**Kick-off: mobile picking robot**

Our research group is entering a warehouse picking contest and will then use the machine for its own grasping experiments. We need one this year: a wheeled base carrying a six-axis cobot arm with a suction tool. We build the arm too, since we want access to every joint. Equipment on board will be swapped between experiments.

**Picking.** Packets weigh up to 1 kg, many in leaky cardboard. Their tops lie 0.5 to 1.4 m above the floor and up to 1.15 m from the arm's base axis; picking from one side is enough. Payload at the tool flange is 10 kg, tool included. The arm returns to a point within 1 mm.

**Driving.** 1 m/s on hall floors, with ramps of 1 in 12. With arm and hose drawn in, it passes 900 mm doors and turns on the spot in 1.3 m. It must not tip on level floor with 10 kg at full reach.

**Limits.** 180 kg, for the van's tail lift. 30 minutes per charge, at 48 V. Arm joints to IP54; the halls are dusty. People work nearby: a stop button must halt arm and wheels, and a stopped robot must be pushable by hand.

**Given interfaces**
- Our cobot controller: 475 x 423 x 268 mm, 15 kg, 230 V in, 48 V out to the arm.
- Tool flange ISO 9409-1-50-4-M6.
- Arm foot to fit our test pedestal: four M8 on a 170 mm circle, two 8 mm dowels 160 mm apart.
- Charging station: two sprung contacts 40 mm apart, 160 mm above the floor, 5 N each.

**Money.** €45,000 for parts and outside work, without the controller.

**Making.** The university workshop has lathes, mills, saws, welding, sheet-metal tools and several kinds of printer. Around us are foundries, moulders, forges, laser and waterjet cutters, gear and spring makers, platers, painters, board assemblers and stockists.

---

**What the arm asks of its joints**

The worst static case is the arm stretched level with 10 kg at the flange. I choose links of 612 and 572.3 mm. With the last two wrist offsets, 115.7 and 92.2 mm, turned outward, the flange sits 1.33 m from the shoulder: 10 x 9.81 x 1.33 = 130 N m. I estimate the arm's own weight adds 125, so the shoulder holds about 255 N m. The elbow sees 10 x 9.81 x 0.72 = 71 plus about 40. A wrist joint sees at most 44 N m, if all 10 kg hung at the cup, 0.45 m out, plus about 5 of its own weight.

Planetary gears would be cheaper, but 3 arc minutes of play is 1.1 mm at 1.3 m, which spends the whole 1 mm. I take hollow strain wave units, 101:1, in three sizes. The shoulder motor gives 3.5 N m, so 3.5 x 101 x 0.8 = 283 N m, and I rate that joint at 280. The elbow is rated at 135 and the wrists at 51. Six joints from one design in three sizes also mean three housing patterns instead of six.

Each joint must hold when power fails. In an ordinary spring-applied disc brake the coil has to lift the whole clamping spring. I let a small pin drop between the spokes of a six-armed star on the motor shaft, so a 2 N solenoid is enough for its spring's 1.1 N, once the motor has taken the load off the pin. The star sits between two dry linings, so that a sudden catch slips and doesn't break the gear: 2 x 0.35 x 340 N x 18 mm = 4.3 N m, or 435 at the shoulder joint, under two thirds of the gear's momentary limit. The price is free travel. If the pin first lands on an arm, the star can turn up to 60° before it catches, which is 0.6° at the joint and about 14 mm at full reach. With elbow and wrist the flange can drop 23 mm and the cup 32; whether that can pinch a hand must be judged before release, and more arms on the star would shorten it.

**Housings, tubes and wires**

A housing is a barrel with a hollow branch at right angles. Milling it from solid would waste most of the block and reach the branch badly, so it is sand cast in A356 on one core, and only the seats, the rim and the holes are machined. Links are drawn 6061 tube, 110 x 3 and 86 x 2.5. When the shoulder's brake slips at 435 N m, the larger one carries 435,000 / 26,300 = 17 MPa, or about 50 at a pin hole, of 276, so stiffness decides and not strength. Steel tube of that size would weigh nearly three times as much.

Spigots, radial screws and a clocking dowel join the modules. A rubber band covers the screw heads and the gap beside each moving joint. Foam seals the caps. The caps are printed in nylon, because three moulds for six pieces would eat into the budget.

Power, ground and bus run from board to board through the hollow shafts, in tubes of 16 and 10 mm bore, so full turns don't wind them round the arm.

**Suction through cardboard**

An ejector needs a compressor, and a small diaphragm pump loses its vacuum through leaky card. A 400 W blower gives only 18 kPa but keeps flowing. On a cup with a 45 mm lip opening that is 0.018 x 1,590 mm² = 29 N, three times a packet's weight. The cup hangs below a beam 324 mm out from the flange. This lets the wrist stay outside a shelf.

**Six wheels that all touch**

Turning on the spot suggests two driven wheels with casters. Steered wheels can't do it simply, and four mecanum drives cost more. With two driven wheels and four casters on a rigid chassis, the drive wheels would hang about 11 mm clear at the foot of a 1 in 12 ramp. Springs would cure that, but the body would then nod whenever the arm swings.

So each drive wheel shares a rocker with the near caster behind it, and the far casters are fixed to the chassis. The ramp's foot turns the rocker 354 / 12 / 444 = 0.066 rad, or 3.8°, and its stops allow 5°. With the centre of mass near the middle, the two pivots carry 294/444 of 1,620 N and the wheels 135/225 of that, about 640 N. At the full 180 kg, climbing takes 180 x 9.81 x 0.083 = 147 N, a friction of 0.23. The gearmotors give 15 N m each on 90 mm radius, 333 N together.

Toward the near end the robot tips over the rockers' pivots, 0.4 m from the arm's axis. There the margin would be only 1.15, too little with people nearby. The load pulls with 10 x 9.81 x 0.93 = 91 N m and the arm with about 125 - 14 x 9.81 x 0.4 = 70, together about 160. So two pieces of 150 x 30 steel bar, 12 kg together, hang under the far shelf between its casters, 444 mm from the pivots. They hold 12 x 9.81 x 0.444 = 52 N m, which adds 52 / 160 = 0.32 and makes 1.47. They rest on the far casters alone, so the wheels' load above leaves them out, and the margin over those casters stays as it is.

The rockers are milled from aluminium plate and turn on bronze bushes. The chassis is a folded 3 mm steel tub with 8 mm shelves, laser cut and welded: cheap for one, with its weight low. The skin is two rolled sheet halves.

**Stacking the equipment**

The controller sets the bay. It needs 475 mm between posts, and 30 mm slotted profile at 570 mm overall leaves 510. A welded frame would be stiffer, but the group will move equipment, and slots take new brackets without drilling. The controller fills the far half; computer, converter and a 1 kW inverter for its 230 V stand in the near half. An 84 mm gap between controller and computer takes the cables.

The deck closes the bay at 650 mm, which puts the shoulder at 777 mm, within the range of packet heights. It is 12 mm aluminium, enough thread for the foot's M8 bolts: a full preload of 17 kN shears it with 17,000 / (0.75 x π x 8 x 12) = 75 MPa, of about 200. In steel it would add 26 kg and bring the robot to about 203 kg. The arm stands toward the far end, and the blower and cameras use the rest of the deck.

The battery sits on the near shelf, and the drivers, fuses and contactors on the far one, so taking off one shell reaches either. Two stop buttons act on the arm's safety input and on a relay that brakes the wheels, then opens two contactors in series. A key switch frees the wheel brakes for pushing.

**Building and mending it**

The chassis is welded first, then gets rockers, wheels, ballast, electrics, top plate and shells. The bay's two side walls go on, the loaded floor slides in from the end, and the deck follows. Joints are built on the bench and joined from foot to wrist. Three screws free a joint's cap, and under it the brake pin can be lifted by hand. A freed shoulder or elbow lets the arm fall, so a prop must stand under the tube beyond that joint first. I take a bought folding pipe stand with a vee head, which is kept with the robot but doesn't ride on it. At 0.4 m or more from the joint it bears at most 255 / 0.4 = 640 N. Such a stand sets from about 0.7 to 1.3 m, and a steep tube would push it over; a joint whose tube it can't reach, or whose tube doesn't lie nearly level, stays locked.

The hose and the wrist camera's cable run outside. The hose can't be long enough for every pose without dragging on the floor, so I give it a bight on the deck and let the controller limit the arm.

**Check against the memo**

- Payload 10 kg at the flange: met statically at the elbow (111 of 135 N m) and the wrists (20 of 51). The shoulder's 255 of 280, like the wrists' 49 of 51 at the cup, rests on an estimated arm weight, so it isn't shown: the pieces' weights must be summed, and a larger motor chosen if they ask for it. At the cup 10 kg would exceed the steady rating of shoulder and elbow. Fast moves must be slowed to stay under the peaks.
- Packet reach 1.15 m: met by the arm. At 1.4 m height, the worst, the cup reaches 1.29 m. The hose allows this on the right side only; its slack is to be tested.
- Packets of 1 kg: 29 N on a good seal; leaky card is to be tested.
- Return within 1 mm: to be tested, with deck and frame flex included.
- Speed: met, 2 turns/s x 0.565 m = 1.13 m/s.
- Ramp: met, 3.8° of 5°.
- Doors: met by the base, 624 mm over the shells and about 740 over the side cable loops.
- Turning: met by the base, 1.10 m over the end rail's corners. The arm and hose aren't in these two sums; a travel pose that keeps them inside must still be drawn.
- Tipping: estimated margins are 1.5 over the far casters, at least 1.4 sideways and, with the ballast, 1.47 toward the near end, where the rockers then meet their stops. To be tested. The tool stays under 1 m/s and the base joint under 60 N m, because this base can't hold the arm's full torque.
- Mass: about 177 kg estimated, of which 12 are ballast and some 3 cables and hose. Only 3 kg are left; to be weighed.
- Running time: 960 Wh at an assumed 1,250 W is 46 minutes; to be tested.
- IP54, stopping and pushing: provided for, to be tested.
- Controller, flange, foot and charging contacts: met as given, with 510 mm for the controller's 475, four M6 on 50 mm, four M8 on 170 with dowels 160 apart, and contacts 40 apart, 160 up.
- Cost: not costed; parts and outside work must be priced against the €45,000 before anything is ordered. Stock profile, printed covers, three joint sizes and bought drives serve it. Delivery this year is open too; lead times must be asked with the prices.

design.py (build123d, millimetres) builds the pieces and their assembly, and ends with product, the parts list, where each made piece names the folder of its shop programs. Its other words: bodies: what moves as one, the first standing still; joins: how the copies of a body hold; joints: a tree, each at 0 in the pose drawn; stops: copies that meet at the end of a range; couples: gears, screws, belts and cables; rolls: how it runs on the floor; springs: their two ends; cables: drawn only; order: each copy with the way it comes from, and how far; show: about six seconds of the product at work; along: threaded on before the wire is fixed; yearly: how many are made in a year; spec: the ratings, loads, sizes and flows of such a product; drives: what moves each axis; tools: tool points with their payload. Part 1 of 5:

FILE: design.py
"""Mobile picking robot: a wheeled base, an equipment bay and a six-axis cobot arm with a suction tool."""

import math
from collections import defaultdict
from functools import cache
from types import SimpleNamespace

from build123d import *


# ---------------------------------------------------------------- Screws and fits
# Every screw in metal, and each brake nut, is set with medium thread locker
PITCH = {2: 0.4, 3: 0.5, 4: 0.7, 5: 0.8, 6: 1.0, 8: 1.25, 12: 1.75}
CORE = {2: 1.6, 3: 2.5, 4: 3.3, 5: 4.2, 6: 5.0, 8: 6.8}
CLEAR = {3: 3.4, 4: 4.5, 5: 5.5, 6: 6.6, 8: 9.0, 12: 13.0}
CAP_HEAD = {3: 5.5, 4: 7.0, 5: 8.5, 6: 10.0, 8: 13.0}
BUTTON_HEAD = {3: (5.7, 1.65), 4: (7.6, 2.2), 5: (9.5, 2.75), 6: (10.5, 3.3), 8: (14.0, 4.4)}
PAN_HEAD = {2.9: (5.5, 2.4), 4.2: (8.0, 3.4)}
PILOT = {2.9: 2.3, 4.2: 3.3}
SUNK_HEAD = 2.24  # x d, ISO 10642
LEAD_IN = 0.5
EDGE_BREAK, LIP_BREAK = 0.3, 0.25  # on cut edges that a hand meets, and on a sawn profile's thin lips
SLIP = 0.02  # a side, off pilots
SPIGOT_SLIP = 0.05  # a side, between links
BOND = 0.05  # a side, for adhesive
PRESS = 0.015  # a side, of the brake collar on its ground seat
BEARING_FIT = 0.005  # a side: k5 on shafts, M6 in housings
STRETCH = 0.35  # a side, of rubber on a stem
INSERT = 10  # long, in a hole 1 wider than its thread
RING_SQUEEZE, RING_ROOM = 0.22, 1.35  # of an O-ring's cord: what it is squeezed by, and its groove's width
BOARD = 1.6

# ---------------------------------------------------------------- Arm
ARM_Y = 250
SHOULDER_HEIGHT = 127.3
UPPER_ARM = 612
FOREARM = 572.3
FOREARM_STEP = 127.8
FLANGE_REACH = 92.2
UPPER_LEAN = 18  # from upright
FOREARM_HANG = 32  # from plumb
ELBOW_FOLD = 165  # each way from straight, where the wrist nears the shoulder
RATIO = 101

# A joint: z is its axis, with the output at -z and the cap at +z
SHELL_WALL, CAST_FILLET = 4, 2.2
RIM_SLOPE = 18
GLIDE = 1.5
GLIDE_GAP = 0.4  # between the glide ring and the next link; the band bridges it, and presses the ring on the housing
BAND, BAND_STRETCH, BAND_SQUEEZE = 2.5, 1, 0.3
GASKET, GASKET_FREE = 2, 3  # foam, squeezed by a third
GEAR_SCREWS, FLANGE_SCREWS = 12, 16
KEY = SimpleNamespace(d=4, long=8, press=0.02, inset=4.5, slot=7, play=0.04)  # a dowel pressed in each socket's wall, and its slot in the spigot's end
# Pressed in the bare output flange. Its diamond head slips into the gear's hole and bears only round the circle, so that the pilot alone centres the flange
GEAR_DOWEL = SimpleNamespace(d=3, long=8, press=0.02, edge=0.3, head=2.96, head_long=4, proud=3.5, waist=2.4, flanks=60, hole_depth=4, angle=180 / FLANGE_SCREWS)
CAP_WALL = 2.5
CAP_BEAD = (1.5, 4)  # proud, high
CAP_ROWS = [(1.0, 0.0), (0.99, 0.3), (0.975, 0.55), (0.945, 0.76), (0.89, 0.9), (0.8, 0.975), (0.68, 1.0)]  # radius, height, as parts of the whole
POST_ANGLES = (60, 180, 300)
POST = 25
PILOT_BOSS = 3
END_FLOAT, SHIM = 0.05, 0.75  # of the motor shaft, and the shim under its front bearing that leaves so much
TUBE_PRESS, TUBE_PLAY = 0.04, 0.03  # of the cable tube: in the output flange, and in its bush
TUBE_FOOT, TUBE_PROUD, TUBE_BUSH = 1.5, 2, (4, 1)  # above the flange's shoulder, above the board; the bush's length and flange

# Brake and encoders: levels above the rear wall
COLLAR_FLANGE, LINING, PRESSURE_PLATE = (0.3, 1.5), 1, 1
STAR = (COLLAR_FLANGE[1] + LINING, 2.0)  # level, thick
STAR_SPOKES, STAR_PLAY = 6, 0.15
PLATE_TOP = sum(STAR) + LINING + PRESSURE_PLATE
FLATS_FOOT = sum(STAR) + LINING / 2
SEAT_TOP, NUT_THREAD, BRAKE_NUT = 3.3, (5.8, 12.5), 4  # the last is the nut's height
HOLD_SLOT = (3, 2)  # across the shaft's tail, for the blade that holds it against the nut: wide, deep
DISC_TOP, DISC_SCREW = 16.5, 14
MAGNET_SPAN = (17.5, 21.3)
SET_SCREW = (2, 4)
PIN_ANGLE = 120
PIN_D, PIN_STEP, PIN_COLLAR, PIN_GUIDED = 4, 6, 10, 6.5
PIN_TRAVEL, PIN_PLAY = 2.5, 0.05
PIN_TOP = PIN_TRAVEL + sum(STAR)
RELEASE = SimpleNamespace(d=3, long=25, thread=2, thread_length=3.5, head=(8, 3))  # the shoulder screw in the pin, which is lifted by hand to free the joint
COIL = SimpleNamespace(d=19, high=13, neck=7, pole=3.5, armature=(10, 5), tail=5, float=0.5)  # float: of its plunger on that screw, a side
PIN_SPRING = SimpleNamespace(wire=0.4, outer=6.3, coils=6, free=10.4, fitted=POST - COIL.high - PIN_TOP)  # 0.6 N on the dropped pin and 1.1 N on the lifted one
OPTIC_ANGLE, HALL_ANGLE = 240, 90
LEAD_ANGLE = -30
SOCKET_HEIGHT = 9  # of the boards' signal plugs, mated, and of the power plugs' bare headers

# Shaft, brake, encoders and board: one set for the shoulder and elbow sizes, one for the wrist
# spring: bore, outside and height as fitted; nut: pitch, across flats; collar: radii of hub and flange, across the hub's flats; journal: across the tube's bush and its flange; plug: a power plug's height, mated
# wave_press: what the shaft is larger than the wave generator's H7 bore; this fit carries the motor's and the brake's torque
LARGE = SimpleNamespace(name="Large", bearing="6805", bore=25, outer=37, width=7, race=28.8, lip=33, seal=(32, 4), nose_seal=32, cord=1.5, hollow=20, tube=(18, 1), journal=(20, 22), wall=10, wave_press=0.05,
                        spring=(30.5, 46.5, 1.0), nut=(1.5, 36), collar=(15, 21, 28.4), tail=23, pin=36, disc=26, magnet=15, posts=44, lead=(41, 8), board=51, flat=41, plug=18, wire=3.0, phase=2.2, amps=20)
SMALL = SimpleNamespace(name="Small", bearing="6803", bore=17, outer=26, width=5, race=19.9, lip=23.5, seal=(23, 3), nose_seal=22, cord=1.0, hollow=13, tube=(12, 1), journal=(14, 17), wall=9, wave_press=0.04,
                        spring=(20.4, 31.7, 0.6), nut=(1.0, 24), collar=(10, 15, 18.8), tail=15.5, pin=29, disc=19, magnet=12, posts=31, lead=(30, 5.5), board=37, flat=30, plug=15, wire=2.0, phase=1.5, amps=8)


def socket_size(**sizes):
    """A spigot in its socket, with the radial screws and the band."""
    return SimpleNamespace(**sizes, neck=sizes["r"] - 1.5, band_seat=sizes["r"] - BAND)


def joint_size(**sizes):
    """A joint's sizes, and the levels along its axis that follow from them."""
    s = socket_size(screws=8, **sizes)
    s.end = -s.out + GLIDE + GLIDE_GAP
    s.gear_face = -s.out + s.web
    s.gear_back = s.gear_face + s.gear_length
    s.shoulder = s.gear_back + s.plate
    s.motor_mid = s.shoulder + 1 + s.motor_length / 2
    s.ceiling = s.shoulder + s.motor_length + 2
    s.deck = s.ceiling + s.kit.wall
    s.nose = s.gear_face + PILOT_BOSS + 0.5
    s.wave_top = s.gear_face + PILOT_BOSS + s.kit.seal[1] + 1 + s.wave
    s.board_top = s.deck + POST + BOARD
    s.rim = s.neck + s.blend + 1 - s.r * math.tan(math.radians(RIM_SLOPE))
    s.top = s.neck + s.blend + 1 + s.cap_rise
    return s


# The brake nut is drawn tight on the collar's hub, which leaves the disc spring (spring: sheet, free height) on the flat of its curve: 340, 145 and 82 N.
# Between two dry linings of friction 0.35 the stars slip at 4.3, 1.85 and 0.72 N m, or 435, 187 and 73 N m at the joint: over the drive's peak, and under two thirds of the gear's momentary limit
SHOULDER = joint_size(name="Shoulder", kit=LARGE, r=75, out=86, branch=90, blend=6, spigot=67, spigot_in=57.5, depth=13, screw=5, radial_length=16, web=7, spring=(0.75, 1.8), rings=(116, 87),
                      gear=32, gear_r=71, gear_circle=66, spline_r=55, spline_circle=50, cup=40, wave=14, gear_length=42, ring_length=30, gear_screw=45, flange_screw=16, plate=5,
                      stator=57.5, stack=26, motor_length=44, rotor=36.5, hub=20, cap_rise=10, cap_post=25, gear_grams=2900, stator_grams=1100, rotor_grams=330, motor_torque=3.5, rated=280, peak=330, speed=120)
ELBOW = joint_size(name="Elbow", kit=LARGE, r=59, out=68, branch=72, blend=5, spigot=52, spigot_in=44, depth=11, screw=4, radial_length=12, web=5.5, spring=(0.6, 1.5), rings=(91, 67),
                   gear=25, gear_r=55, gear_circle=51, spline_r=42.5, spline_circle=38.5, cup=31, wave=12, gear_length=35, ring_length=24, gear_screw=35, flange_screw=12, plate=4,
                   stator=47, stack=18, motor_length=32, rotor=29.5, hub=18, cap_rise=17, cap_post=20, gear_grams=1300, stator_grams=520, rotor_grams=160, motor_torque=1.7, rated=135, peak=150, speed=180)
WRIST = joint_size(name="Wrist", kit=SMALL, r=45, out=58.7, branch=57, blend=4, spigot=37.5, spigot_in=31, depth=9, screw=3, radial_length=10, web=4, spring=(0.4, 1.1), rings=(66, 47),
                   gear=17, gear_r=40, gear_circle=37, spline_r=30, spline_circle=27, cup=21.5, wave=9, gear_length=28, ring_length=20, gear_screw=30, flange_screw=10, plate=3,
                   stator=34, stack=13, motor_length=24, rotor=21, hub=12, cap_rise=16, cap_post=15, gear_grams=560, stator_grams=230, rotor_grams=60, motor_torque=0.65, rated=51, peak=56, speed=180)
# The forearm's root bears the elbow's whole moment: 187 N m at its brake's slip, or 830 N on the worst screw
ROOT = socket_size(name="Forearm", r=WRIST.r, spigot=WRIST.spigot, spigot_in=29.5, depth=16, screw=5, screws=12, radial_length=12)

FOOT_D, FOOT_RIM, FOOT_CIRCLE, FOOT_PAD, FOOT_POCKET = 190, 8, 170, 10, 18
FOOT_HEIGHT = SHOULDER_HEIGHT - SHOULDER.out
FOOT_DOWEL = (8, 80, 16)  # across, from the axis, long
FOOT_SLOT, FOOT_DOWEL_DEPTH = 10, FOOT_DOWEL[2] / 2 + 1  # one dowel places the foot by a hole, and the other clocks it by a slot so long
UPPER_TUBE = (110, 3)
FOREARM_TUBE = (86, 2.5)
TUBE_LAP, LAP_WALL, LAP_GAP = 30, 3, 0.15
TUBE_PIN, TUBE_PIN_ANGLE = (4, 6), {UPPER_TUBE: 180, FOREARM_TUBE: 0}  # a dowel through each lap keeps the axes parallel; on the far side
CONE_LENGTH, COLLAR_LENGTH = 50, 10
BEND_MOUTH, BEND_REACH = FOREARM_STEP - ELBOW.out, 87
BEND_ROWS = [(0, 126, 13.5, 7.5), (15, 127, 12.5, 6), (30, 126, 11, 4.5), (45, 120, 9, 4.5), (60, 109, 7.5, 4.5), (75, 98, 6, 6), (90, 92, 5.3, 8.5)]  # angle, outer and inner edge from the bend's corner, wall
UPPER_TUBE_LENGTH = UPPER_ARM - SHOULDER.branch - CONE_LENGTH - ELBOW.branch - COLLAR_LENGTH
FOREARM_TUBE_LENGTH = FOREARM - BEND_REACH - WRIST.branch - 2 * COLLAR_LENGTH
TIES = {"upper": (150, 465), "fore": (430,)}  # along each link

# Tool flange: ISO 9409-1-50-4-M6
FLANGE_LENGTH = FLANGE_REACH - WRIST.out
FLANGE_BOSS, FLANGE_BOSS_HEIGHT, FLANGE_CIRCLE, FLANGE_RECESS, FLANGE_PIN = 63, 6.5, 50, 31.5, 6
FLANGE_ROOM, FLANGE_FLOOR, FLANGE_SOCKET = 33, 19.5, 14.5
TOOL_BOARD_R, TOOL_BOARD_HOLES = 31, 26

# ---------------------------------------------------------------- Suction tool: z from the flange, x up
ADAPTER_DISC, ADAPTER_BLOCK, ADAPTER_CORNER = 12, (26, 22, 54), 2  # block: high, wide, to its end
ADAPTER_SLOT, ADAPTER_SLOT_DEPTH = 7, 6  # radial, for the flange's pin, so that the pilot alone centres the tool
BEAM_SCREWS, BRACKET_SCREWS = (22, 46), (26, 42)
BEAM = SimpleNamespace(thick=10, wide=36, start=13, cup=324, head=68, clip=(153, 185))
STEM = SimpleNamespace(bore=18, barb=22, barb_length=26, bead=(0.6, 5), flange=46, flange_thick=4, circle=36, neck=24, below=12, groove=21.6, rim=3)
HOSE_D, CUP_D, CUP_HEIGHT = 28, 50, 32  # at 18 kPa the cup holds 29 N: three times a packet of 1 kg
CLIP_AT, CLIP_TILT = (40, 0, 158), 35
EYE_AT, EYE_TILT, EYE = (108, 0, 108), 30, (38, 99, 28)
BRACKET_WIDTH = 22

# ---------------------------------------------------------------- Base
BASE_WIDTH, BASE_LENGTH, BASE_CORNER = 620, 800, 170  # length
SKIRT, BASE_TOP, SKIN, SEAM, END_PLAY = 28, 265, 1.5, 1, 0.8
LID = 8
LID_WINDOW = (300, 330)
SONAR_Z, SONAR_ANGLES = 234, (14, 55)
SONAR_BEZEL, SONAR_WINDOW, SONAR_SCREWS, SONAR = (80, 32, 3), (58, 24), 69, (50, 18, 16)
WINDOW_CORNER = 3
LIGHT_Z, LIGHT, LIGHT_HOLE = 200, (84, 12, 4), 6
DOCK_Z, DOCK_FRAME, DOCK_MOUTH, DOCK_WINDOW, DOCK_DEPTH, DOCK_PROUD = 160, (184, 98), (148, 70), (156, 78), 26, 4
DOCK_SCREWS, DOCK_BACK_SCREWS = (170, 88), (124, 68)
CONTACT, CONTACT_X, SERVICE_AT = (12, 44, 5), (-40, 0), (42, -14)
SKIN_SCREWS = [(30, BASE_TOP - LID / 2), (220, BASE_TOP - LID / 2), (220, 104)]  # from the seam, height

# Chassis, drive and electrics
TUB = SimpleNamespace(half=180, length=410, floor=32, sheet=3, radius=3)
CHASSIS_TOP = BASE_TOP - LID
BULKHEAD, BULKHEAD_HALF, BULKHEAD_WINDOW = 4, 295, (260, 90)
SHELF, CASTER_HEIGHT, SHELF_WINDOW, SHELF_PORT = 8, 100, (240, 80), (-220, -348, 24)  # port, beside the battery's way out: x, y, across
SHELF_TOP = CASTER_HEIGHT + SHELF
RIB = SimpleNamespace(sheet=4, lap=40, reach=125, deep=55, toe=8)
# Each drive wheel shares a rocker with the near caster behind it, and the far casters are fast to the chassis: no spring lifts the robot, and all six wheels follow a ramp.
# With 10 kg at full reach the weight holds 1.5 times the tipping moment about the far casters, 1.4 times about the side, and with the ballast 1.47 times about the pivots, behind which the rockers' stops take over.
# The drive wheels bear 640 N and grip with 100 N m. The controller keeps the tool under 1 m/s and the base joint under 60 N m, and brings the arm to rest before its brakes drop
NEAR_CASTER, FAR_CASTER = (232, -285), (226, 294)
CASTER_WHEEL, CASTER_TRAIL, CASTER_STEM = (75, 25), 20, 30
BALLAST = SimpleNamespace(size=(150, 170, 30), x=76, screws=100, grip=18)  # two bars under the far shelf, in line with its casters; grip: what the screws' heads clamp
STUD_X, STUD = 240, 20
STUD_Y = TUB.length / 2 - STUD / 2
WHEEL_D, WHEEL_WIDTH, WHEEL_X = 180, 45, 216
AXLE_Y, AXLE_Z = -60, WHEEL_D / 2
PIVOT_AT, STOP_AT = (-150, 60), (10, AXLE_Z)  # y, z. The low pivot turns only a quarter of a braking force into lift
GEARBOX = SimpleNamespace(d=62, length=185, pilot=40, circle=52, shaft=16, collar=22, key=(5, 28))
ROCKER = SimpleNamespace(x=190, thick=18, tail=-137, heel=28, sole=30, nose=92, half=32, hub=42, eye=22, swing=5)  # a ramp of 1 in 12 takes 3.8 degrees of that swing
ROCKER_MID = ROCKER.x + ROCKER.thick / 2
CASTER_ARM = SimpleNamespace(thick=12, wide=48, neck=22, front=-114, flare=(-156, -190), screws=(-126, -184), thread=16)  # front, flare, screws: y
ARM_WINDOW, ARM_NOTCH = (58, 112, 12), (76, 24)  # the caster arm's room in the shelf (wide, long, corner) and in the bulkhead (wide, high)
PIVOT_D, BUSH_D, BUSH_FLANGE, BUSH_PRESS = 20, 26, 34, 0.06
STOP_D, STOP_COLLAR, STOP_PLAY = 12, (24, 7), 0.6
JOURNAL, END_THREAD = PIVOT_D - 0.1, 16
PIVOT_HALF = ROCKER.x + ROCKER.thick + 0.3
MOTOR_ARCH = (72, 86)
END_WASHER = (30, 3)
# The battery stands on the near shelf and all other electrics on the far one, so that each is reached by taking off one shell
BATTERY, BATTERY_Y = (350, 132, 135), -279
HANDLE = SimpleNamespace(x=130, z=70, long=90, proud=32, bar=8)
POLES, POLE_Z, POLE = {"plus": -24, "minus": 56, "charge plus": -80, "charge minus": -56}, 75, (14, 8)
TERMINAL_FUSE = (20, 24)
STRAP = SimpleNamespace(sheet=2, radius=2, wide=50, recess=6, play=0.5, foot=202, screws=191)
PAD, PAD_X, PAD_SQUEEZE = (50, 44, 4.5), 145, 1.5
DRIVER, DRIVER_AT = SimpleNamespace(size=(130, 70, 34), rows=1, terminals=("motor", "plus", "minus", "bus")), [(-170, 285), (170, 285)]
CONTACTOR, CONTACTOR_AT = SimpleNamespace(size=(80, 44, 60), rows=1, terminals=("coil", "out", "in")), [(-100, 340), (-100, 256)]
RELAY, RELAY_AT = SimpleNamespace(size=(80, 36, 70), rows=1, terminals=("stop loop", "coils", "board")), (-268, 256)
FUSES, FUSES_AT = SimpleNamespace(size=(146, 44, 36), rows=2, terminals=("inverter", "converter", "blower", "battery", "drives", "board")), (100, 290)
UNIT_EAR, UNIT_FLANGE, TERMINAL_PITCH = 6, 3, (18, 16)  # ear: screw centres from the ends of these four; pitch: across, along
ISOLATOR = SimpleNamespace(y=384, z=168, flange=(56, 4), screws=44, body=(44, 34), stud=(10, 8), knob=(32, 11), post=(64, 92, 4), window=50, play=0.2)  # its knob lies 1 under the skin
BOOT = (14, 16)
COMB, COMB_Z, COMB_SCREWS = (292, 66, 3), 185, (138, 150)  # screws: x, z
LANES = {"stop loop": (-122, 7), "left motor": (-104, 10), "earth": (-60, 3), "plus": (-24, 6), "computer": (-9, 4), "near sonars": (8, 4.5), "release": (26, 4),
         "minus": (56, 6), "blower": (72, 8), "inverter minus": (91, 5), "converter": (100, 8), "inverter plus": (109, 5), "right motor": (122, 10)}  # in the comb: x, the cable's size
CHASSIS_EARTH = (-60, 236)
BASE_BOARD, BASE_BOARD_Y, BASE_BOARD_HOLES, BASE_BOARD_POST = (130, 84), 290, (120, 74), 10
SUPPLY_SOCKET_HEIGHT = 11  # the supply's socket is of a larger series than the others, so that no lead can be swapped with it
BASE_SOCKETS = {"supply": (44, -30), "release": (26, -30), "left driver": (-40, 32), "right driver": (40, 32), "near sonars": (8, -30), "computer": (-9, -30), "safety relay": (-54, 0), "far sonars": (0, 32)}

# ---------------------------------------------------------------- Bay
PROFILE, PROFILE_CORE, CORE_THREAD, COUNTERBORE = 30, 6.8, 24, 14
SLOT = [(3.1, 0), (3.1, 2.2), (8, 2.2), (8, 5), (4, 9)]  # half width, depth
SLOT_DEPTH = SLOT[-1][1]
RISER_CELLS, RISER_LENGTH, RISER_CAP = 3, 794, 3
CAP_PEG, OVAL_PEG = 7, 4.6  # long; the outer pegs' width, which takes up the scatter of the cores' pitch
BAY_WIDTH, BAY_LENGTH, END_RAIL = 570, 740, 600  # length
DECK_TOP, DECK = 650, 12
RISER_TOP = BASE_TOP + PROFILE
POST_X, POST_Y = (BAY_WIDTH - PROFILE) / 2, (BAY_LENGTH - PROFILE) / 2
POST_LENGTH = DECK_TOP - DECK - RISER_TOP
TOP_RAIL_Z = DECK_TOP - DECK - PROFILE / 2
END_RAIL_Y = (BAY_LENGTH + PROFILE) / 2
END_RAIL_BOLTS = (210, 270)
# The floor stays in the frame. Each unit stands on studs in it and leaves by the nearer end; its plugs are reached by taking off a side panel
FLOOR, FLOOR_SIZE, FLOOR_PORT, FLOOR_SCREWS = 4, (500, 736), (0, -115, 240, 30), (480, 716)
LUG, FLOOR_STUD = SimpleNamespace(deep=16, wide=24, thick=2), (4, 12)
EARTH_BAR, EARTH_BAR_AT, EARTH_BAR_FEET = (56, 10, 12), (-190, -115), (76, 0)
FLOOR_TOP = RISER_TOP + FLOOR
SIDE_PANEL, END_PANEL = 5, 4
PANEL_WASHER = (6.4, 18, 1.6)  # ISO 7093; it spreads the screw's force on the acrylic
SIDE_PANEL_Z, END_PANEL_Z, PANEL_SCREWS = (297, 636), (332, 636), (360, 560)
VENT = (70, 8, 18)  # long, wide, pitch
CABLE_PORTS, LEAD_PORT, PORT_D = [(-300, 525), (-255, 370)], (-130, 350), 24  # in the left and the right panel: y, z
GUSSET = SimpleNamespace(leg=36, wide=26, wall=4, hole=20)
DECK_SCREWS = [*[(x, y) for x in (-POST_X, POST_X) for y in (-40, 130, 250)], *[(x, POST_Y) for x in (-110, 110)], (-90, -POST_Y)]
CONTROLLER, CONTROLLER_AT, CONTROLLER_LUGS = (475, 423, 268), (0, 138), 440
CONTROLLER_SOCKETS, SOCKET_Z = {"network": 100, "signals": 130, "stop loop": 160, "mains": 190}, 60  # x
COMPUTER, COMPUTER_AT, COMPUTER_LUGS = (300, 175, 270), (-78, -245), 170
USB_X, USB_Z = (-148, -94, -9, 22, 60), 424
STAND = SimpleNamespace(x=157, y=-245, wide=104, long=206, high=84, sheet=2, radius=2, foot=21, screws=(126, 190))
INVERTER, INVERTER_FEET, METERS = (140, 175, 210), (70, 110), {"Volt meter": (195, 547, 32, 22), "Load meter": (203, 500, 26, 12)}
CONVERTER, CONVERTER_LUGS = (92, 150, 70), 40
SWITCH, SWITCH_AT = (110, 70, 26), (-130, -30)
SCANNER, SCANNER_CAP, SCANNER_FEET, SCANNER_Y = (56, 73), (46, 14), 40, -14
CHEEK = SimpleNamespace(inner=30, outer=42, high=50, front=30, seat=8, apron=50, windows=[(-11, 12), (-32, 14)])
DECK_BUTTON, PANEL_BUTTON, BUTTON_HOLE = (-230, -50), (190, 587), 22.5  # stop buttons, both clear of the shoulder's sweep
RESET_BUTTON, RELEASE_SWITCH = (130, 587), (-190, 587)

# ---------------------------------------------------------------- Deck
BOX, BOX_AT, BOX_CORNER, BOX_EDGE, BOX_TAPER, BOX_WALL = (342, 288, 188), (114, -224), 26, 18, 2.5, 2.5  # depth
NICHE, NICHE_INSET, NICHE_FLOOR = 11, 5, 4  # for its screws, which take a driver 200 long; in the sides and the back
BOX_SCREWS = [*[(side * (BOX[0] / 2 - NICHE_INSET), -70) for side in (-1, 1)], *[(x, BOX[1] / 2 - NICHE_INSET) for x in (-20, 120)]]
AIR_X, AIR_Z = 135, 735  # blower and its fittings
BLOWER_Y, BLOWER, BLOWER_FEET = -255, (145, 110), (110, 70)
MOTOR_D, OUTLET = 104, SimpleNamespace(at=(90, 25, 48), d=38, bore=32)
DUCT, DUCT_GAP, BAFFLE_Y = 40, 2, -303
HOOD_VENT, INLETS_Y = (90, 6, 95), (-312, -322, -332)  # long, wide, height of its middle
FILTER, FILTER_Y, FILTER_SPIGOT = (80, 66), -197, (28, 16)
FILTER_RING, RING_GROOVE = 2.5, (2, 3.4, 7)  # cord; deep, wide, from the mouth
MANIFOLD_FOOT, MANIFOLD_FEET = (64, 30, 6), (26, -14)
MANIFOLD_Y, RISER_PIPE_Y, BARB_Z, PIPE = -108, -52, 775, (32, 18)
BALL_AT, BALL_R, BALL_WALL, BALL_SPLIT = (-188, -240, 772), 92, 3, -18
SNOUT_R, SNOUT_TIP, LENS_R, BARREL_R, BARREL_LENGTH = 54, 96, 37, 33, 34
ARC_WINDOW = (60, 80, 68)  # inner and outer radius, half angle
ARC_RIM = 59.5  # from the line of sight: the window's outer edge and its seat stand square to the ball
BALL_SCREWS = (74, (45, 135, 225, 315))
EAR_R, EAR_SPAN, YOKE_FEET = 50, (94, 128), (120, 50)
BAR, BAR_AT, BAR_FOOT, BAR_FEET = (178, 34, 28), (-197, -362, 721), (112, 54, 12), (70, 34)
CABLE_HOLES = [(-110, -310, 20), (30, -130, 24), (0, ARM_Y, 40)]  # x, y, across
# Slack for the arm's travel. The camera's cable has a loop behind the upper arm and one behind the round unit, and the hose has a bight behind the white box
ELBOW_LOOP = SimpleNamespace(behind=70, top=490, foot=270, half=25)  # from the upper arm's axis, along that arm, to each side
DECK_LOOP = [(-105, 45), (-120, 310), (-190, 310), (-150, 20)]
HOSE_BIGHT = [(270, -26), (130, -22), (130, 118), (332, 150)]

X, Y, Z = Vector(1, 0, 0), Vector(0, 1, 0), Vector(0, 0, 1)
ON_ZERO = (Align.CENTER, Align.CENTER, Align.MIN)
UNDER_ZERO = (Align.CENTER, Align.CENTER, Align.MAX)


# ================================================================ Sketches, holes and places
def half_section(*corners):
    """A turned piece's half section from (radius, z) corners; a third number chamfers that corner."""
    points = []
    for k, corner in enumerate(corners):
        here = Vector(corner[:2])
        sides = (corners[k - 1], corners[(k + 1) % len(corners)]) if len(corner) > 2 else ()
        points += [here + (Vector(side[:2]) - here).normalized() * corner[2] for side in sides] or [here]
    return Face(Wire.make_polygon([(p.X, 0, p.Y) for p in points]))


def ring_section(inner, outer, z0, z1, edge=0.0):
    return half_section(*[(r, z, edge) if edge and r else (r, z) for r, z in ((inner, z0), (outer, z0), (outer, z1), (inner, z1))])


def drill_point(d):
    return d / 2 / math.tan(math.radians(59))


@cache
def hole(d, depth):
    """A hole from z = 0 downward, that ends in the drill's point."""
    return Solid.revolve(half_section((0, 1), (d / 2, 1), (d / 2, -depth), (0, -depth - drill_point(d))), 360, Axis.Z)


@cache
def tapped(d, depth):
    """A blind thread at its major diameter, with the core drilled two pitches deeper."""
    core, floor = CORE[d] / 2, -depth - 2 * PITCH[d]
    return Solid.revolve(half_section((0, 1), (d / 2, 1), (d / 2, -depth), (core, -depth), (core, floor), (0, floor - drill_point(2 * core))), 360, Axis.Z)


@cache
def countersunk(d, depth):
    """For an ISO 10642 screw whose head is level with z = 0."""
    head, shank = SUNK_HEAD * d / 2, CLEAR[d] / 2
    return Solid.revolve(half_section((0, 1), (head + 1, 1), (shank, shank - head), (shank, -depth), (0, -depth)), 360, Axis.Z)


def cut(tool, places):
    add([place * tool for place in places], mode=Mode.SUBTRACT)


def long_wires(face):
    """A plate's outline and windows, without its round holes."""
    return [wire for wire in face.wires() if len(wire.edges()) > 1]


def break_edges(piece, size=EDGE_BREAK):
    """A chamfer on both faces of a plate, or both ends of a profile, that look along z."""
    chamfer([edge for face in piece.faces().filter_by(Axis.Z) for wire in long_wires(face) for edge in wire.edges()], size)


def facing(point, way):
    """A place whose +z looks that way: where a screw or drill comes from."""
    return Plane(origin=point, z_dir=way).location


def frame(origin, x, z):
    return Plane(origin=origin, x_dir=x, z_dir=z).location


def polar(radius, angle, z=0.0):
    return Vector(radius * math.cos(math.radians(angle)), radius * math.sin(math.radians(angle)), z)


def around(count, start=0.0):
    return [start + 360 * k / count for k in range(count)]


def circle_of(radius, angles, z, way=Z):
    return [facing(polar(radius, angle, z), way) for angle in angles]


def corners_of(size, centre=(0, 0)):
    return sorted({(centre[0] + i * size[0] / 2, centre[1] + k * size[1] / 2) for i in (-1, 1) for k in (-1, 1)})


def level(points, z, way=Z):
    return [facing((x, y, z), way) for x, y in points]


def radial_screws(s, radius):
    """The screws that hold a spigot in its socket, seen from the socket's mouth."""
    return [facing(polar(radius, angle, -s.depth / 2), polar(1, angle)) for angle in around(s.screws, 180 / s.screws)]


def key_place(s):
    """The head of the dowel that clocks a spigot in its socket."""
    return facing((s.band_seat - 0.3, 0, KEY.inset - s.depth), X)


def cut_socket(s, mouth):
    """The seat for a spigot, the band's seat round it, and the radial screws and the dowel under the band."""
    floor = -s.depth - 0.5
    seat = half_section((0, 1), (s.spigot + LEAD_IN + 1, 1), (s.spigot, -LEAD_IN), (s.spigot, floor), (0, floor))
    cut(Solid.revolve(seat, 360, Axis.Z), [mouth])
    cut(Solid.revolve(ring_section(s.band_seat, s.r + 6, -s.depth, 1), 360, Axis.Z), [mouth])
    cut(countersunk(s.screw, s.band_seat - s.spigot + 1), [mouth * place for place in radial_screws(s, s.band_seat - 0.3)])
    cut(hole(KEY.d - KEY.press, s.band_seat - s.spigot + 1), [mouth * key_place(s)])


def spigot_corners(s):
    return [(s.spigot_in, -s.depth, LEAD_IN), (s.spigot - SPIGOT_SLIP, -s.depth, LEAD_IN), (s.spigot - SPIGOT_SLIP, 0)]


def tap_spigot(s):
    """The threads for the radial screws, and the slot for the socket's dowel."""
    cut(hole(s.screw, s.spigot - s.spigot_in + 0.6), radial_screws(s, s.spigot))
    wide = KEY.d + KEY.play
    cut(Solid.make_box(s.spigot - s.spigot_in + 2, wide, KEY.slot), [Pos(s.spigot_in - 1, -wide / 2, -s.depth)])


# ================================================================ Standard parts
def hex_socket(across, top, depth):
    return Solid.extrude(Face(Wire.make_polygon([polar(across / math.sqrt(3), angle, top) for angle in around(6)])), (0, 0, -depth))


@cache
def make_cap_screw(d, length):
    """ISO 4762."""
    with BuildPart() as screw:
        revolve(half_section((0, -length), (d / 2, -length, 0.1 * d), (d / 2, 0), (CAP_HEAD[d] / 2, 0), (CAP_HEAD[d] / 2, d, 0.1 * d), (0, d)), Axis.Z)
        add(hex_socket(0.8 * d, d, 0.55 * d), mode=Mode.SUBTRACT)
    return screw.part


@cache
def make_button_screw(d, length):
    """ISO 7380."""
    head, high = BUTTON_HEAD[d]
    with BuildPart() as screw:
        revolve(half_section((0, -length), (d / 2, -length, 0.1 * d), (d / 2, 0), (head / 2, 0), (head / 2, 0.2 * high), (0.4 * head, 0.65 * high), (0.24 * head, high), (0, high)), Axis.Z)
        add(hex_socket(0.62 * d, high, 0.6 * high), mode=Mode.SUBTRACT)
    return screw.part


@cache
def make_sunk_screw(d, length):
    """ISO 10642."""
    head = SUNK_HEAD * d / 2
    with BuildPart() as screw:
        revolve(half_section((0, -length), (d / 2, -length, 0.1 * d), (d / 2, d / 2 - head), (head, 0), (0, 0)), Axis.Z)
        add(hex_socket(0.62 * d, 0, 0.4 * d), mode=Mode.SUBTRACT)
    return screw.part


@cache
def make_tapping_screw(d, length):
    head, high = PAN_HEAD[d]
    with BuildPart() as screw:
        revolve(half_section((0, -length), (0.1 * d, -length), (d / 2, 0.8 * d - length), (d / 2, 0), (head / 2, 0), (head / 2, high, 0.4 * high), (0, high)), Axis.Z)
        with Locations((0, 0, high)), PolarLocations(0, 2, angular_range=180):
            Box(0.5 * head, 0.12 * head, 0.5 * high, align=UNDER_ZERO, mode=Mode.SUBTRACT)
    return screw.part


def make_nut(d, across, high):
    with BuildPart() as nut:
        with BuildSketch():
            RegularPolygon(across / 2, 6, major_radius=False)
            Circle(d / 2, mode=Mode.SUBTRACT)
        extrude(amount=high)
    return nut.part


def make_lock_nut():
    """ISO 7040 M12."""
    with BuildPart() as nut:
        add(make_nut(12, 18, 10.8))
        revolve(half_section((6, 10), (8.45, 10), (8.45, 14.4, 1.2), (6, 14.4)), Axis.Z)
    return nut.part


def make_set_screw(d, length):
    """ISO 4026."""
    with BuildPart() as screw:
        revolve(half_section((0, -length), (d / 2, -length, 0.12 * d), (d / 2, 0), (0, 0)), Axis.Z)
        add(hex_socket(0.45 * d, 0, 0.39 * length), mode=Mode.SUBTRACT)
    return screw.part


def make_clinch_stud(d, length):
    with BuildPart() as stud:
        revolve(half_section((0, 0), (d / 2, 0), (d / 2, length, 0.12 * d), (0, length)), Axis.Z)
    return stud.part


def make_o_ring(bore, cord):
    with BuildPart() as ring:
        Torus((bore + cord) / 2, cord / 2)
    return ring.part


def make_grommet(d, panel):
    """Rubber, for a hole of that size in a plate whose top is z = 0."""
    r = d / 2
    with BuildPart() as grommet:
        revolve(half_section((r - 2, -panel - 2), (r, -panel - 2), (r + 0.8, -panel), (r, -panel), (r, 0), (r + 2.5, 0), (r + 2.5, 2, 1), (r - 2, 2, 1)), Axis.Z)
    return grommet.part


def make_ring(inner, outer, high, edge=0.0):
    """A washer, seal, dowel or the like, by its diameters."""
    with BuildPart() as ring:
        revolve(ring_section(inner / 2, outer / 2, 0, high, edge), Axis.Z)
    return ring.part


def make_gear_dowel():
    """A diamond locating pin, with its tip at z = 0; the head is relieved along x."""
    pin = GEAR_DOWEL
    reach = pin.waist / 2 / math.tan(math.radians(pin.flanks / 2))
    with BuildPart() as dowel:
        revolve(half_section((0, 0), (pin.head / 2, 0, LEAD_IN), (pin.head / 2, pin.head_long), (pin.d / 2, pin.head_long), (pin.d / 2, pin.long, pin.edge), (0, pin.long)), Axis.Z)
        with BuildSketch():
            Circle(pin.d)
            Polygon((pin.waist / 2, 0), (0, reach), (-pin.waist / 2, 0), (0, -reach), mode=Mode.SUBTRACT)
        extrude(amount=pin.head_long, mode=Mode.SUBTRACT)
    return dowel.part


def make_insert(d):
    """Brass, heat set."""
    with BuildPart() as insert:
        revolve(ring_section(d / 2, d / 2 + 0.5, -INSERT, 0), Axis.Z)
    return insert.part


def make_standoff(length):
    """M3, male below and female above, 5.5 across flats."""
    with BuildPart() as post:
        with BuildSketch():
            RegularPolygon(2.75, 6, major_radius=False)
        extrude(amount=length)
        Cylinder(1.5, 5, align=UNDER_ZERO)
        with Locations((0, 0, length)):
            Hole(1.5, 7)
    return post.part


def make_slot_nut():
    """M6, for the profile's slot; z = 0 is the profile's face."""
    lip = SLOT[1][1]
    with BuildPart() as nut:
        with BuildSketch(Plane.YZ):
            Polygon((-7.7, -lip), (-7.7, -4.9), (-5.7, -6.9), (5.7, -6.9), (7.7, -4.9), (7.7, -lip), align=None)
        extrude(amount=7, both=True)
        Hole(3)
    return nut.part


def make_coil_spring(spring):
    return make_ring(spring.outer - 2 * spring.wire, spring.outer, spring.fitted)


# ================================================================ Joints
def branch_mouth(s):
    return frame((s.branch, 0, 0), Z, X)


def rim_plane(s, lift=0.0):
    return Plane(origin=(0, 0, s.rim + lift), x_dir=polar(1, 0).rotate(Axis.Y, -RIM_SLOPE), z_dir=Z.rotate(Axis.Y, -RIM_SLOPE))


@cache
def housing_body(s_name, stock=0.0):
    """Barrel and branch with their blend, each end longer by the stock."""
    s = SIZES[s_name]
    with BuildPart() as body:
        with Locations((0, 0, s.end - stock)):
            Cylinder(s.r, s.top - s.end + stock + 5, align=ON_ZERO, rotation=(0, 0, 180))
        with BuildSketch(Plane.YZ):
            Circle(s.neck)
        extrude(amount=s.branch + stock)
        fillet([edge for edge in body.edges() if edge.geom_type not in (GeomType.LINE, GeomType.CIRCLE)], s.blend)
        split(bisect_by=rim_plane(s, stock), keep=Keep.BOTTOM)
    return body.part


def branch_pocket(s, beyond=1.0):
    """The cored room of the branch; above the rear wall it opens into the room under the cap."""
    with BuildPart() as pocket:
        with BuildSketch(Plane.YZ):
            Circle(s.spigot - 2)
        extrude(amount=s.branch + beyond)
        Cylinder(s.r - 0.5, 2 * s.r, rotation=(0, 0, 180), mode=Mode.SUBTRACT)
        fillet(pocket.edges().filter_by(GeomType.BSPLINE), CAST_FILLET)
        with BuildSketch(Plane.YZ.offset(s.r / 2)):
            Circle(s.spigot - 2)
            with Locations((0, s.deck + 3)):
                Rectangle(2 * s.r, 2 * s.r, align=(Align.CENTER, Align.MAX), mode=Mode.SUBTRACT)
        extrude(amount=s.branch - s.r / 2)
    return pocket.part


def motor_bore(s):
    """From the output end: the seats of the gear unit, the stator and the rear bearing."""
    k, stack_top = s.kit, s.motor_mid + s.stack / 2
    return [(s.gear_r + LEAD_IN, s.end), (s.gear_r, s.end + LEAD_IN), (s.gear_r, s.shoulder), (s.stator + BOND + LEAD_IN, s.shoulder), (s.stator + BOND, s.shoulder + LEAD_IN),
            (s.stator + BOND, stack_top), (s.stator - 1, stack_top), (s.stator - 1, s.ceiling), (k.outer / 2 + LEAD_IN, s.ceiling), (k.outer / 2 - BEARING_FIT, s.ceiling + LEAD_IN),
            (k.outer / 2 - BEARING_FIT, s.ceiling + k.width), (k.lip / 2, s.ceiling + k.width), (k.lip / 2, s.deck)]


def gear_screws(s, z):
    return circle_of(s.gear_circle, around(GEAR_SCREWS, 180 / GEAR_SCREWS), z, -Z)


def flange_screws(s, z):
    return circle_of(s.spline_circle, around(FLANGE_SCREWS), z, -Z)


def gear_dowel(s, z):
    """Between two of the flange's screws; x is radial."""
    return frame(polar(s.spline_circle, GEAR_DOWEL.angle, z), polar(1, GEAR_DOWEL.angle), -Z)


def make_housing(s):
    k = s.kit
    with BuildPart() as housing:
        add(housing_body(s.name))
        add(branch_pocket(s), mode=Mode.SUBTRACT)
        revolve(half_section((0, s.end), *motor_bore(s), (s.r - SHELL_WALL, s.deck), (s.r - SHELL_WALL, s.top), (0, s.top)).rotate(Axis.Z, 180), Axis.Z, mode=Mode.SUBTRACT)
        cut_socket(s, branch_mouth(s))
        cut(tapped(s.screw, s.gear_screw - s.ring_length - s.plate + 2 * PITCH[s.screw]), gear_screws(s, s.shoulder))
        cut(tapped(3, 6), circle_of(k.posts, POST_ANGLES, s.deck))
        cut(hole(PIN_D, k.wall + 0.5), circle_of(k.pin, [PIN_ANGLE], s.deck))
        cut(hole(k.lead[1], k.wall + 0.5), circle_of(k.lead[0], [LEAD_ANGLE], s.deck))
    return housing.part


def slanted_ring(s, inner, outer, z0, z1):
    """An upright ring between two planes parallel to the housing's rim."""
    with BuildPart() as ring:
        revolve(ring_section(inner, outer, 0, 2 * s.top), Axis.Z)
        split(bisect_by=rim_plane(s, z0), keep=Keep.TOP)
        split(bisect_by=rim_plane(s, z1), keep=Keep.BOTTOM)
    return ring.part


def cap_dome(s, wall, start):
    """Lofted from the slanted rim to the level crown."""
    sections = []
    for wide, high in CAP_ROWS:
        slope = math.atan(math.tan(math.radians(RIM_SLOPE)) * (1 - high))
        radius, z = s.r * wide - wall * (1 - high ** 6 / 2), s.rim + start + high * (s.top - wall - s.rim - start)
        plane = Plane(origin=(0, 0, z), x_dir=(math.cos(slope), 0, math.sin(slope)), z_dir=(-math.sin(slope), 0, math.cos(slope)))
        sections.append(Wire([Edge.make_ellipse(radius / math.cos(slope), radius, plane)]))
    return Solid.make_loft(sections)


def make_cap(s):
    proud, high = CAP_BEAD
    lip, seat = s.r - SHELL_WALL - 0.3, s.board_top + s.cap_post
    with BuildPart() as cap:
        add(cap_dome(s, 0, GASKET + 1))
        add(cap_dome(s, CAP_WALL, GASKET + 0.5), mode=Mode.SUBTRACT)
        add(slanted_ring(s, lip - 1.5, s.r + proud, GASKET, GASKET + high))
        fillet(max(cap.edges().filter_by(GeomType.ELLIPSE), key=lambda edge: (round(edge.length), edge.center(CenterOf.BOUNDING_BOX).Z)), proud - 0.3)
        add(slanted_ring(s, lip - 1.5, lip, -2.5, GASKET + 1))
        for place in circle_of(s.kit.posts, POST_ANGLES, seat):
            add(place * Solid.make_cylinder(5, s.top - seat) & cap_dome(s, CAP_WALL / 2, GASKET))
        cut(Solid.make_cylinder(3.5, s.top), circle_of(s.kit.posts, POST_ANGLES, seat + CAP_WALL))
        cut(hole(CLEAR[3], CAP_WALL + 1), circle_of(s.kit.posts, POST_ANGLES, seat + CAP_WALL))
    return cap.part


def make_gasket(s):
    """Flat and unsqueezed; it lies on the slanted rim."""
    stretch = 1 / math.cos(math.radians(RIM_SLOPE))
    with BuildPart() as gasket:
        with BuildSketch():
            Ellipse((s.r + 0.3) * stretch, s.r + 0.3)
            Ellipse((s.r - SHELL_WALL + 0.2) * stretch, s.r - SHELL_WALL + 0.2, mode=Mode.SUBTRACT)
        extrude(amount=GASKET_FREE)
    return gasket.part


def make_output_flange(s):
    """Origin at the shoulder that meets the next link. Its hub holds the seal on the motor shaft's nose."""
    k, rim, pilot, boss = s.kit, s.gear_r - 0.5, s.cup + 1 - SLIP, s.web + PILOT_BOSS
    seat, lip, seal, hub = (k.tube[0] - TUBE_PRESS) / 2, k.tube[0] / 2 - k.tube[1], k.nose_seal / 2, boss + k.seal[1]
    with BuildPart() as flange:
        revolve(half_section(*spigot_corners(s), (rim, 0, 0.3), (rim, s.web, LEAD_IN), (pilot, s.web), (pilot, boss, LEAD_IN), (seal + 3, boss), (seal + 3, hub, LEAD_IN), (seal, hub, LEAD_IN), (seal, boss),
                             (seat, boss, LEAD_IN), (seat, TUBE_FOOT), (lip, TUBE_FOOT), (lip, 0, LEAD_IN), (s.spigot_in, 0)), Axis.Z)
        with PolarLocations(s.spline_circle, FLANGE_SCREWS):
            Hole(CLEAR[s.screw] / 2)
        with Locations(gear_dowel(s, s.web).position):
            CounterSinkHole((GEAR_DOWEL.d - GEAR_DOWEL.press) / 2, GEAR_DOWEL.d / 2 + GEAR_DOWEL.edge, counter_sink_angle=90)
        tap_spigot(s)
    return flange.part


def make_front_plate(s):
    k = s.kit
    hub, bottom, ledge = k.outer / 2 + 3, s.shoulder - k.width - k.seal[1] - 1, s.shoulder - k.width - END_FLOAT - SHIM
    with BuildPart() as plate:
        revolve(half_section((k.seal[0] / 2, bottom, LEAD_IN), (hub, bottom, LEAD_IN), (hub, s.gear_back), (s.gear_r - SLIP, s.gear_back, 0.3), (s.gear_r - SLIP, s.shoulder, LEAD_IN),
                             (k.outer / 2, s.shoulder, LEAD_IN), (k.outer / 2, ledge), (k.seal[0] / 2, ledge)), Axis.Z)
        with PolarLocations(s.gear_circle, GEAR_SCREWS, 180 / GEAR_SCREWS):
            Hole(CLEAR[s.screw] / 2)
    return plate.part


def shaft_seats(k):
    """The ground radii: for the bearings, for the wave generator, and for the seal on the nose."""
    return k.bore / 2 + BEARING_FIT, k.bore / 2 - 0.5 + k.wave_press / 2, k.bore / 2 - 0.5 - SLIP

def make_motor_shaft(s):
    """Behind the rear bearing come the brake nut's thread and the code disc's seat."""
    k = s.kit
    (seat, cam, track), abut, wave, rear, thread = shaft_seats(k), k.race / 2 - 0.2, s.wave_top - s.wave, s.deck + DISC_TOP, k.bore / 2 - SLIP
    stack = (s.motor_mid - s.stack / 2, s.motor_mid + s.stack / 2)
    with BuildPart() as shaft:
        revolve(half_section((k.hollow / 2, s.nose, 0.3), (track, s.nose, 0.4), (track, wave), (cam, wave), (cam, s.wave_top), (seat, s.wave_top, 0.1), (seat, s.shoulder), (abut, s.shoulder), (abut, stack[0] - 2),
                             (s.hub + 1.5, stack[0] - 2, 0.3), (s.hub + 1.5, stack[0]), (s.hub - BOND, stack[0]), (s.hub - BOND, stack[1], LEAD_IN), (abut, stack[1]), (abut, s.ceiling),
                             (seat, s.ceiling), (seat, s.deck + SEAT_TOP), (thread, s.deck + SEAT_TOP), (thread, s.deck + NUT_THREAD[1], LEAD_IN), (k.tail / 2, s.deck + NUT_THREAD[1]),
                             (k.tail / 2, rear, 0.3), (k.hollow / 2, rear, 0.3)), Axis.Z)
        with Locations((0, 0, rear)):
            Box(HOLD_SLOT[0], k.bore, HOLD_SLOT[1], align=UNDER_ZERO, mode=Mode.SUBTRACT)
    return shaft.part


def cable_tube_length(s):
    return s.board_top + TUBE_PROUD + s.out - TUBE_FOOT


def make_cable_tube(s):
    d, wall = s.kit.tube
    return make_ring(d - 2 * wall, d, cable_tube_length(s), 0.3)


def hub_top(k):
    return PLATE_TOP + k.spring[2]


def make_brake_collar(k):
    """The star's seat, pressed on behind the rear bearing; the flats drive the pressure plate. z = 0 is the top of the housing's rear wall."""
    (hub, flange, flats), bore, foot, sleeve, neck = k.collar, k.bore / 2 + BEARING_FIT - PRESS, k.width - k.wall, k.race / 2 - 0.2, k.lip / 2 - 0.5
    with BuildPart() as collar:
        revolve(half_section((bore, foot, 0.3), (sleeve, foot), (sleeve, foot + 1), (neck, foot + 1), (neck, COLLAR_FLANGE[0]), (flange, COLLAR_FLANGE[0]), (flange, COLLAR_FLANGE[1]),
                             (hub, COLLAR_FLANGE[1]), (hub, hub_top(k), 0.2), (bore, hub_top(k), 0.2)), Axis.Z)
        with Locations([(side * (flats + hub) / 2, 0, FLATS_FOOT) for side in (-1, 1)]):
            Box(hub, 2 * hub, hub, align=ON_ZERO, mode=Mode.SUBTRACT)
    return collar.part


def make_brake_lining(k):
    return make_ring(2 * (k.collar[0] + STAR_PLAY), 2 * k.collar[1], LINING)


def make_pressure_plate(k):
    hub, _, flats = k.collar
    with BuildPart() as plate:
        with BuildSketch():
            Circle(math.ceil(k.spring[1] / 2))
            with BuildSketch(mode=Mode.SUBTRACT):
                Circle(hub + STAR_PLAY)
                Rectangle(flats + 2 * STAR_PLAY, 3 * hub, mode=Mode.INTERSECT)
        extrude(amount=PRESSURE_PLATE)
    return plate.part


def make_disc_spring(s):
    """As fitted, with its inner edge on z = 0."""
    inner, outer, sheet, high = s.kit.spring[0] / 2, s.kit.spring[1] / 2, s.spring[0], s.kit.spring[2]
    with BuildPart() as spring:
        revolve(half_section((inner, 0), (inner + 1, 0), (outer, high - sheet), (outer, high), (outer - 1, high), (inner, sheet)), Axis.Z)
    return spring.part


def make_tube_bush(k):
    """In the drive board, whose top is z = 0. The cable tube turns in it only as fast as the joint, and so centres the board's read heads on the encoders."""
    (long, flange), bore, body = TUBE_BUSH, (k.tube[0] + TUBE_PLAY) / 2, k.journal[0] / 2 - SLIP
    with BuildPart() as bush:
        revolve(half_section((bore, flange - long, 0.4), (body, flange - long, 0.3), (body, 0), (k.journal[1] / 2, 0), (k.journal[1] / 2, flange), (bore, flange)), Axis.Z)
    return bush.part


def make_cable_bush(k):
    """Lines a mouth of the cable tube."""
    r = k.tube[0] / 2 - k.tube[1]
    with BuildPart() as bush:
        revolve(half_section((r - 0.7, -1, 0.4), (r + 2, -1), (r + 2, 0), (r + 0.15, 0), (r + 0.15, 6, 0.3), (r - 0.7, 6)), Axis.Z)
    return bush.part


def make_brake_star(k):
    tip, root = k.pin - PIN_STEP / 2 - 0.5, k.collar[1] + 1
    with BuildPart() as star:
        with BuildSketch() as outline:
            Circle(root)
            with PolarLocations(0, STAR_SPOKES, 180 / STAR_SPOKES):
                Rectangle(tip, 5, align=(Align.MIN, Align.CENTER))
            Circle(tip, mode=Mode.INTERSECT)
            fillet([corner for corner in outline.vertices() if abs(Vector(corner).length - root) < 0.01 and abs(corner.Y) > 0.01], 2)
            Circle(k.collar[0] + STAR_PLAY, mode=Mode.SUBTRACT)
        extrude(amount=STAR[1])
    return star.part


def make_brake_pin():
    """Guided in the rear wall alone. Its step stops on that wall, with its collar between the star's spokes."""
    r, step, collar = (PIN_D - PIN_PLAY) / 2, PIN_STEP / 2, PIN_COLLAR / 2
    with BuildPart() as pin:
        revolve(half_section((0, -PIN_GUIDED), (r, -PIN_GUIDED, 0.4), (r, PIN_TRAVEL), (step, PIN_TRAVEL), (step, PIN_TOP - STAR[1]), (collar, PIN_TOP - STAR[1], 0.3), (collar, PIN_TOP, 0.3), (0, PIN_TOP)), Axis.Z)
        cut(tapped(RELEASE.thread, RELEASE.thread_length + 2 * PITCH[RELEASE.thread]), [Pos(0, 0, PIN_TOP)])
    return pin.part


def make_glide_ring(s):
    return make_ring(2 * s.gear_r - 0.8, 2 * s.r - 0.6, GLIDE)


def make_band(s):
    """Its bore is smaller than its seat by the stretch."""
    return make_ring(2 * (s.band_seat - BAND_STRETCH), 2 * s.r, s.depth + GLIDE_GAP + BAND_SQUEEZE)


def board_sockets(k):
    """Where the plugs stand on a drive board: toward the branch, toward the hollow shaft, and the motor's."""
    turn, side = 6.4 * k.wire, k.flat + k.wire / 2 + 2.5
    return {"branch power": (side - turn, 9), "branch bus": (side - turn, -1.5), "shaft power": (-turn - 1.5, 5.5), "shaft bus": (-turn - 1.5, -5.5), "motor": (side - 6.4 * k.phase - 1, polar(k.lead[0], LEAD_ANGLE).Y)}


def make_drive_board(k):
    with BuildPart() as board:
        with BuildSketch():
            Circle(k.board)
            with Locations((k.flat, 0)):
                Rectangle(k.board, 2 * k.board, align=(Align.MIN, Align.CENTER), mode=Mode.SUBTRACT)
            Circle(k.journal[0] / 2, mode=Mode.SUBTRACT)
            with Locations(polar(k.pin, PIN_ANGLE)):
                Circle(COIL.neck / 2, mode=Mode.SUBTRACT)
            with Locations([polar(k.posts, angle) for angle in POST_ANGLES]):
                Circle(CLEAR[3] / 2, mode=Mode.SUBTRACT)
        extrude(amount=BOARD)
    return board.part


# Bought parts of a joint. The gear unit has the mounting sizes of a hollow, hat-type strain wave unit
def roller_track(s, gap):
    """The crossed rollers' vee between the gear unit's two rings."""
    r, mid = s.spline_r + 1 + gap, s.gear_back - s.ring_length / 2 - 1
    return [(r, s.gear_back - s.ring_length), (r, mid - 3), (r - 3, mid), (r, mid + 3)]


def ring_groove(s, bore, face):
    """For an O-ring in the gear unit's face at that level."""
    cord = s.kit.cord
    return ring_section((bore + cord - RING_ROOM * cord) / 2, (bore + cord + RING_ROOM * cord) / 2, face - (1 - RING_SQUEEZE) * cord, face + (1 - RING_SQUEEZE) * cord)


def make_gear_ring(s):
    """The bearing's outer ring, with the flexspline."""
    hat, mouth = s.gear_back - 2, s.wave_top - s.wave
    with BuildPart() as ring:
        revolve(half_section(*roller_track(s, 0.05)[::-1], (s.gear_r - SLIP, s.gear_back - s.ring_length, 0.3), (s.gear_r - SLIP, s.gear_back, LEAD_IN), (s.cup, s.gear_back), (s.cup, mouth),
                             (s.cup + 0.7, mouth), (s.cup + 0.7, hat), (s.spline_r + 1.05, hat)), Axis.Z)
        revolve(ring_groove(s, s.rings[0], s.gear_back), Axis.Z, mode=Mode.SUBTRACT)
        with PolarLocations(s.gear_circle, GEAR_SCREWS, 180 / GEAR_SCREWS):
            Hole(CLEAR[s.screw] / 2)
    return ring.part


def gear_thread(s):
    return s.flange_screw - s.web + 2


def make_gear_output(s):
    """The bearing's inner ring, with the circular spline."""
    top = s.gear_back - 2.5
    with BuildPart() as ring:
        revolve(half_section((s.cup + 1, s.gear_face, LEAD_IN), (s.spline_r, s.gear_face, LEAD_IN), (s.spline_r, s.gear_back - s.ring_length), *roller_track(s, 0), (s.spline_r + 1, top), (s.cup + 1, top)), Axis.Z)
        revolve(ring_groove(s, s.rings[1], s.gear_face), Axis.Z, mode=Mode.SUBTRACT)
        cut(hole(s.screw, gear_thread(s)), flange_screws(s, s.gear_face))
        cut(hole(GEAR_DOWEL.d, GEAR_DOWEL.hole_depth), [gear_dowel(s, s.gear_face)])
    return ring.part


def make_wave_generator(s):
    bottom = s.wave_top - s.wave
    with BuildPart() as cam:
        revolve(ring_section(s.kit.bore / 2 - 0.5, s.cup - 0.1, bottom, s.wave_top, 0.3), Axis.Z)
        for z in (bottom, s.wave_top):
            revolve(ring_section(0.8 * s.cup, 0.94 * s.cup, z - 1.5, z + 1.5), Axis.Z, mode=Mode.SUBTRACT)
    return cam.part


def make_stator(s):
    """18 slots, potted."""
    with BuildPart() as stator:
        revolve(ring_section(s.rotor + 0.6, s.stator, -s.stack / 2, s.stack / 2, 0.3), Axis.Z)
        revolve(ring_section(s.rotor + 2, s.stator - 1.5, -s.motor_length / 2, s.motor_length / 2, 2), Axis.Z)
        with PolarLocations(s.rotor + 0.6, 18):
            Box(1.6, 2, s.stack, mode=Mode.SUBTRACT)
    return stator.part


def make_rotor(s):
    """16 magnets on a steel yoke."""
    with BuildPart() as rotor:
        revolve(ring_section(s.hub, s.rotor, -s.stack / 2, s.stack / 2, 0.3), Axis.Z)
        with PolarLocations(s.rotor, 16):
            Box(4, 1.2, s.stack, mode=Mode.SUBTRACT)
    return rotor.part


def ball_track(k, play):
    r, mid = k.race / 2 + play, k.width / 2
    return [(r, 0, 0.3), (r, mid - 0.7), (r - 0.7, mid), (r, mid + 0.7), (r, k.width, 0.3)]


def make_inner_ring(k):
    with BuildPart() as ring:
        revolve(half_section(*ball_track(k, 0), (k.bore / 2, k.width, 0.3), (k.bore / 2, 0, 0.3)), Axis.Z)
    return ring.part


def make_outer_ring(k):
    with BuildPart() as ring:
        revolve(half_section(*ball_track(k, 0.05), (k.outer / 2, k.width, 0.3), (k.outer / 2, 0, 0.3)), Axis.Z)
    return ring.part


def set_screw_ways(k):
    """Where the set screws of the code disc and of the magnet ring go in, over the rim's low side, and the radius that each bears on."""
    return [(facing((-k.lip / 2, 0, DISC_SCREW), -X), k.tail / 2), (facing((-k.magnet, 0, sum(MAGNET_SPAN) / 2), -X), k.tube[0] / 2)]


def tap_hub(way, radius):
    cut(hole(SET_SCREW[0], -way.position.X - radius + 0.5), [way])


def make_nose_seal(k):
    """Between the motor shaft and the output flange: it keeps the gear's grease out of the hollow shaft."""
    return make_ring(2 * shaft_seats(k)[2] - 0.04, k.nose_seal, k.seal[1], 0.3)


def make_code_disc(k):
    bore, foot = k.tail / 2 + SLIP, NUT_THREAD[1]
    with BuildPart() as disc:
        revolve(half_section((bore, foot, 0.3), (k.lip / 2, foot), (k.lip / 2, DISC_TOP - 1.2), (k.disc, DISC_TOP - 1.2), (k.disc, DISC_TOP), (bore, DISC_TOP)), Axis.Z)
        tap_hub(*set_screw_ways(k)[0])
    return disc.part


def make_magnet_ring(k):
    with BuildPart() as ring:
        revolve(ring_section((k.tube[0] + SLIP) / 2, k.magnet, *MAGNET_SPAN, 0.3), Axis.Z)
        tap_hub(*set_screw_ways(k)[1])
    return ring.part


def make_read_head(size):
    """Hangs under the board."""
    with BuildPart() as head:
        Box(*size, align=UNDER_ZERO)
    return head.part


def make_solenoid():
    """Hangs under the board, in which its neck is piloted."""
    bore, chamber, neck, floor = COIL.tail / 2 + 0.05, COIL.armature[0] / 2 + 0.1, COIL.neck / 2 - 0.05, -COIL.pole - COIL.armature[1] - PIN_TRAVEL - 0.5
    with BuildPart() as coil:
        revolve(half_section((bore, -COIL.high), (COIL.d / 2, -COIL.high, 0.5), (COIL.d / 2, 0), (neck, 0), (neck, BOARD, 0.3), (bore, BOARD), (bore, -COIL.pole), (chamber, -COIL.pole), (chamber, floor), (bore, floor)), Axis.Z)
    return coil.part


def make_plunger():
    """Bored through. It lifts the pin by the release screw's head and floats on its shank, so that the solenoid needn't be in line with the pin's guide."""
    bore, tail, armature, pole, foot, top = RELEASE.d / 2 + COIL.float, COIL.tail / 2, COIL.armature[0] / 2, POST - COIL.pole, PIN_TOP + 0.2, PIN_TOP + RELEASE.long
    with BuildPart() as plunger:
        revolve(half_section((bore, foot), (tail, foot), (tail, pole - COIL.armature[1]), (armature, pole - COIL.armature[1]), (armature, pole), (tail, pole), (tail, top), (bore, top)), Axis.Z)
    return plunger.part


def make_release_screw():
    """z = 0 is its shoulder."""
    r, (head, high) = RELEASE, RELEASE.head
    with BuildPart() as screw:
        revolve(half_section((0, -r.thread_length), (r.thread / 2, -r.thread_length, 0.2), (r.thread / 2, 0), (r.d / 2, 0), (r.d / 2, r.long), (head / 2, r.long, 0.3), (head / 2, r.long + high, 0.3), (0, r.long + high)), Axis.Z)
    return screw.part


# ================================================================ Links
def foot_bolts(z):
    return circle_of(FOOT_CIRCLE / 2, around(4, 45), z)


def foot_slot():
    with BuildSketch(mode=Mode.PRIVATE) as slot:
        with Locations((-FOOT_DOWEL[1], 0)):
            SlotOverall(FOOT_SLOT, FOOT_DOWEL[0] + SLIP)
    return slot.sketch
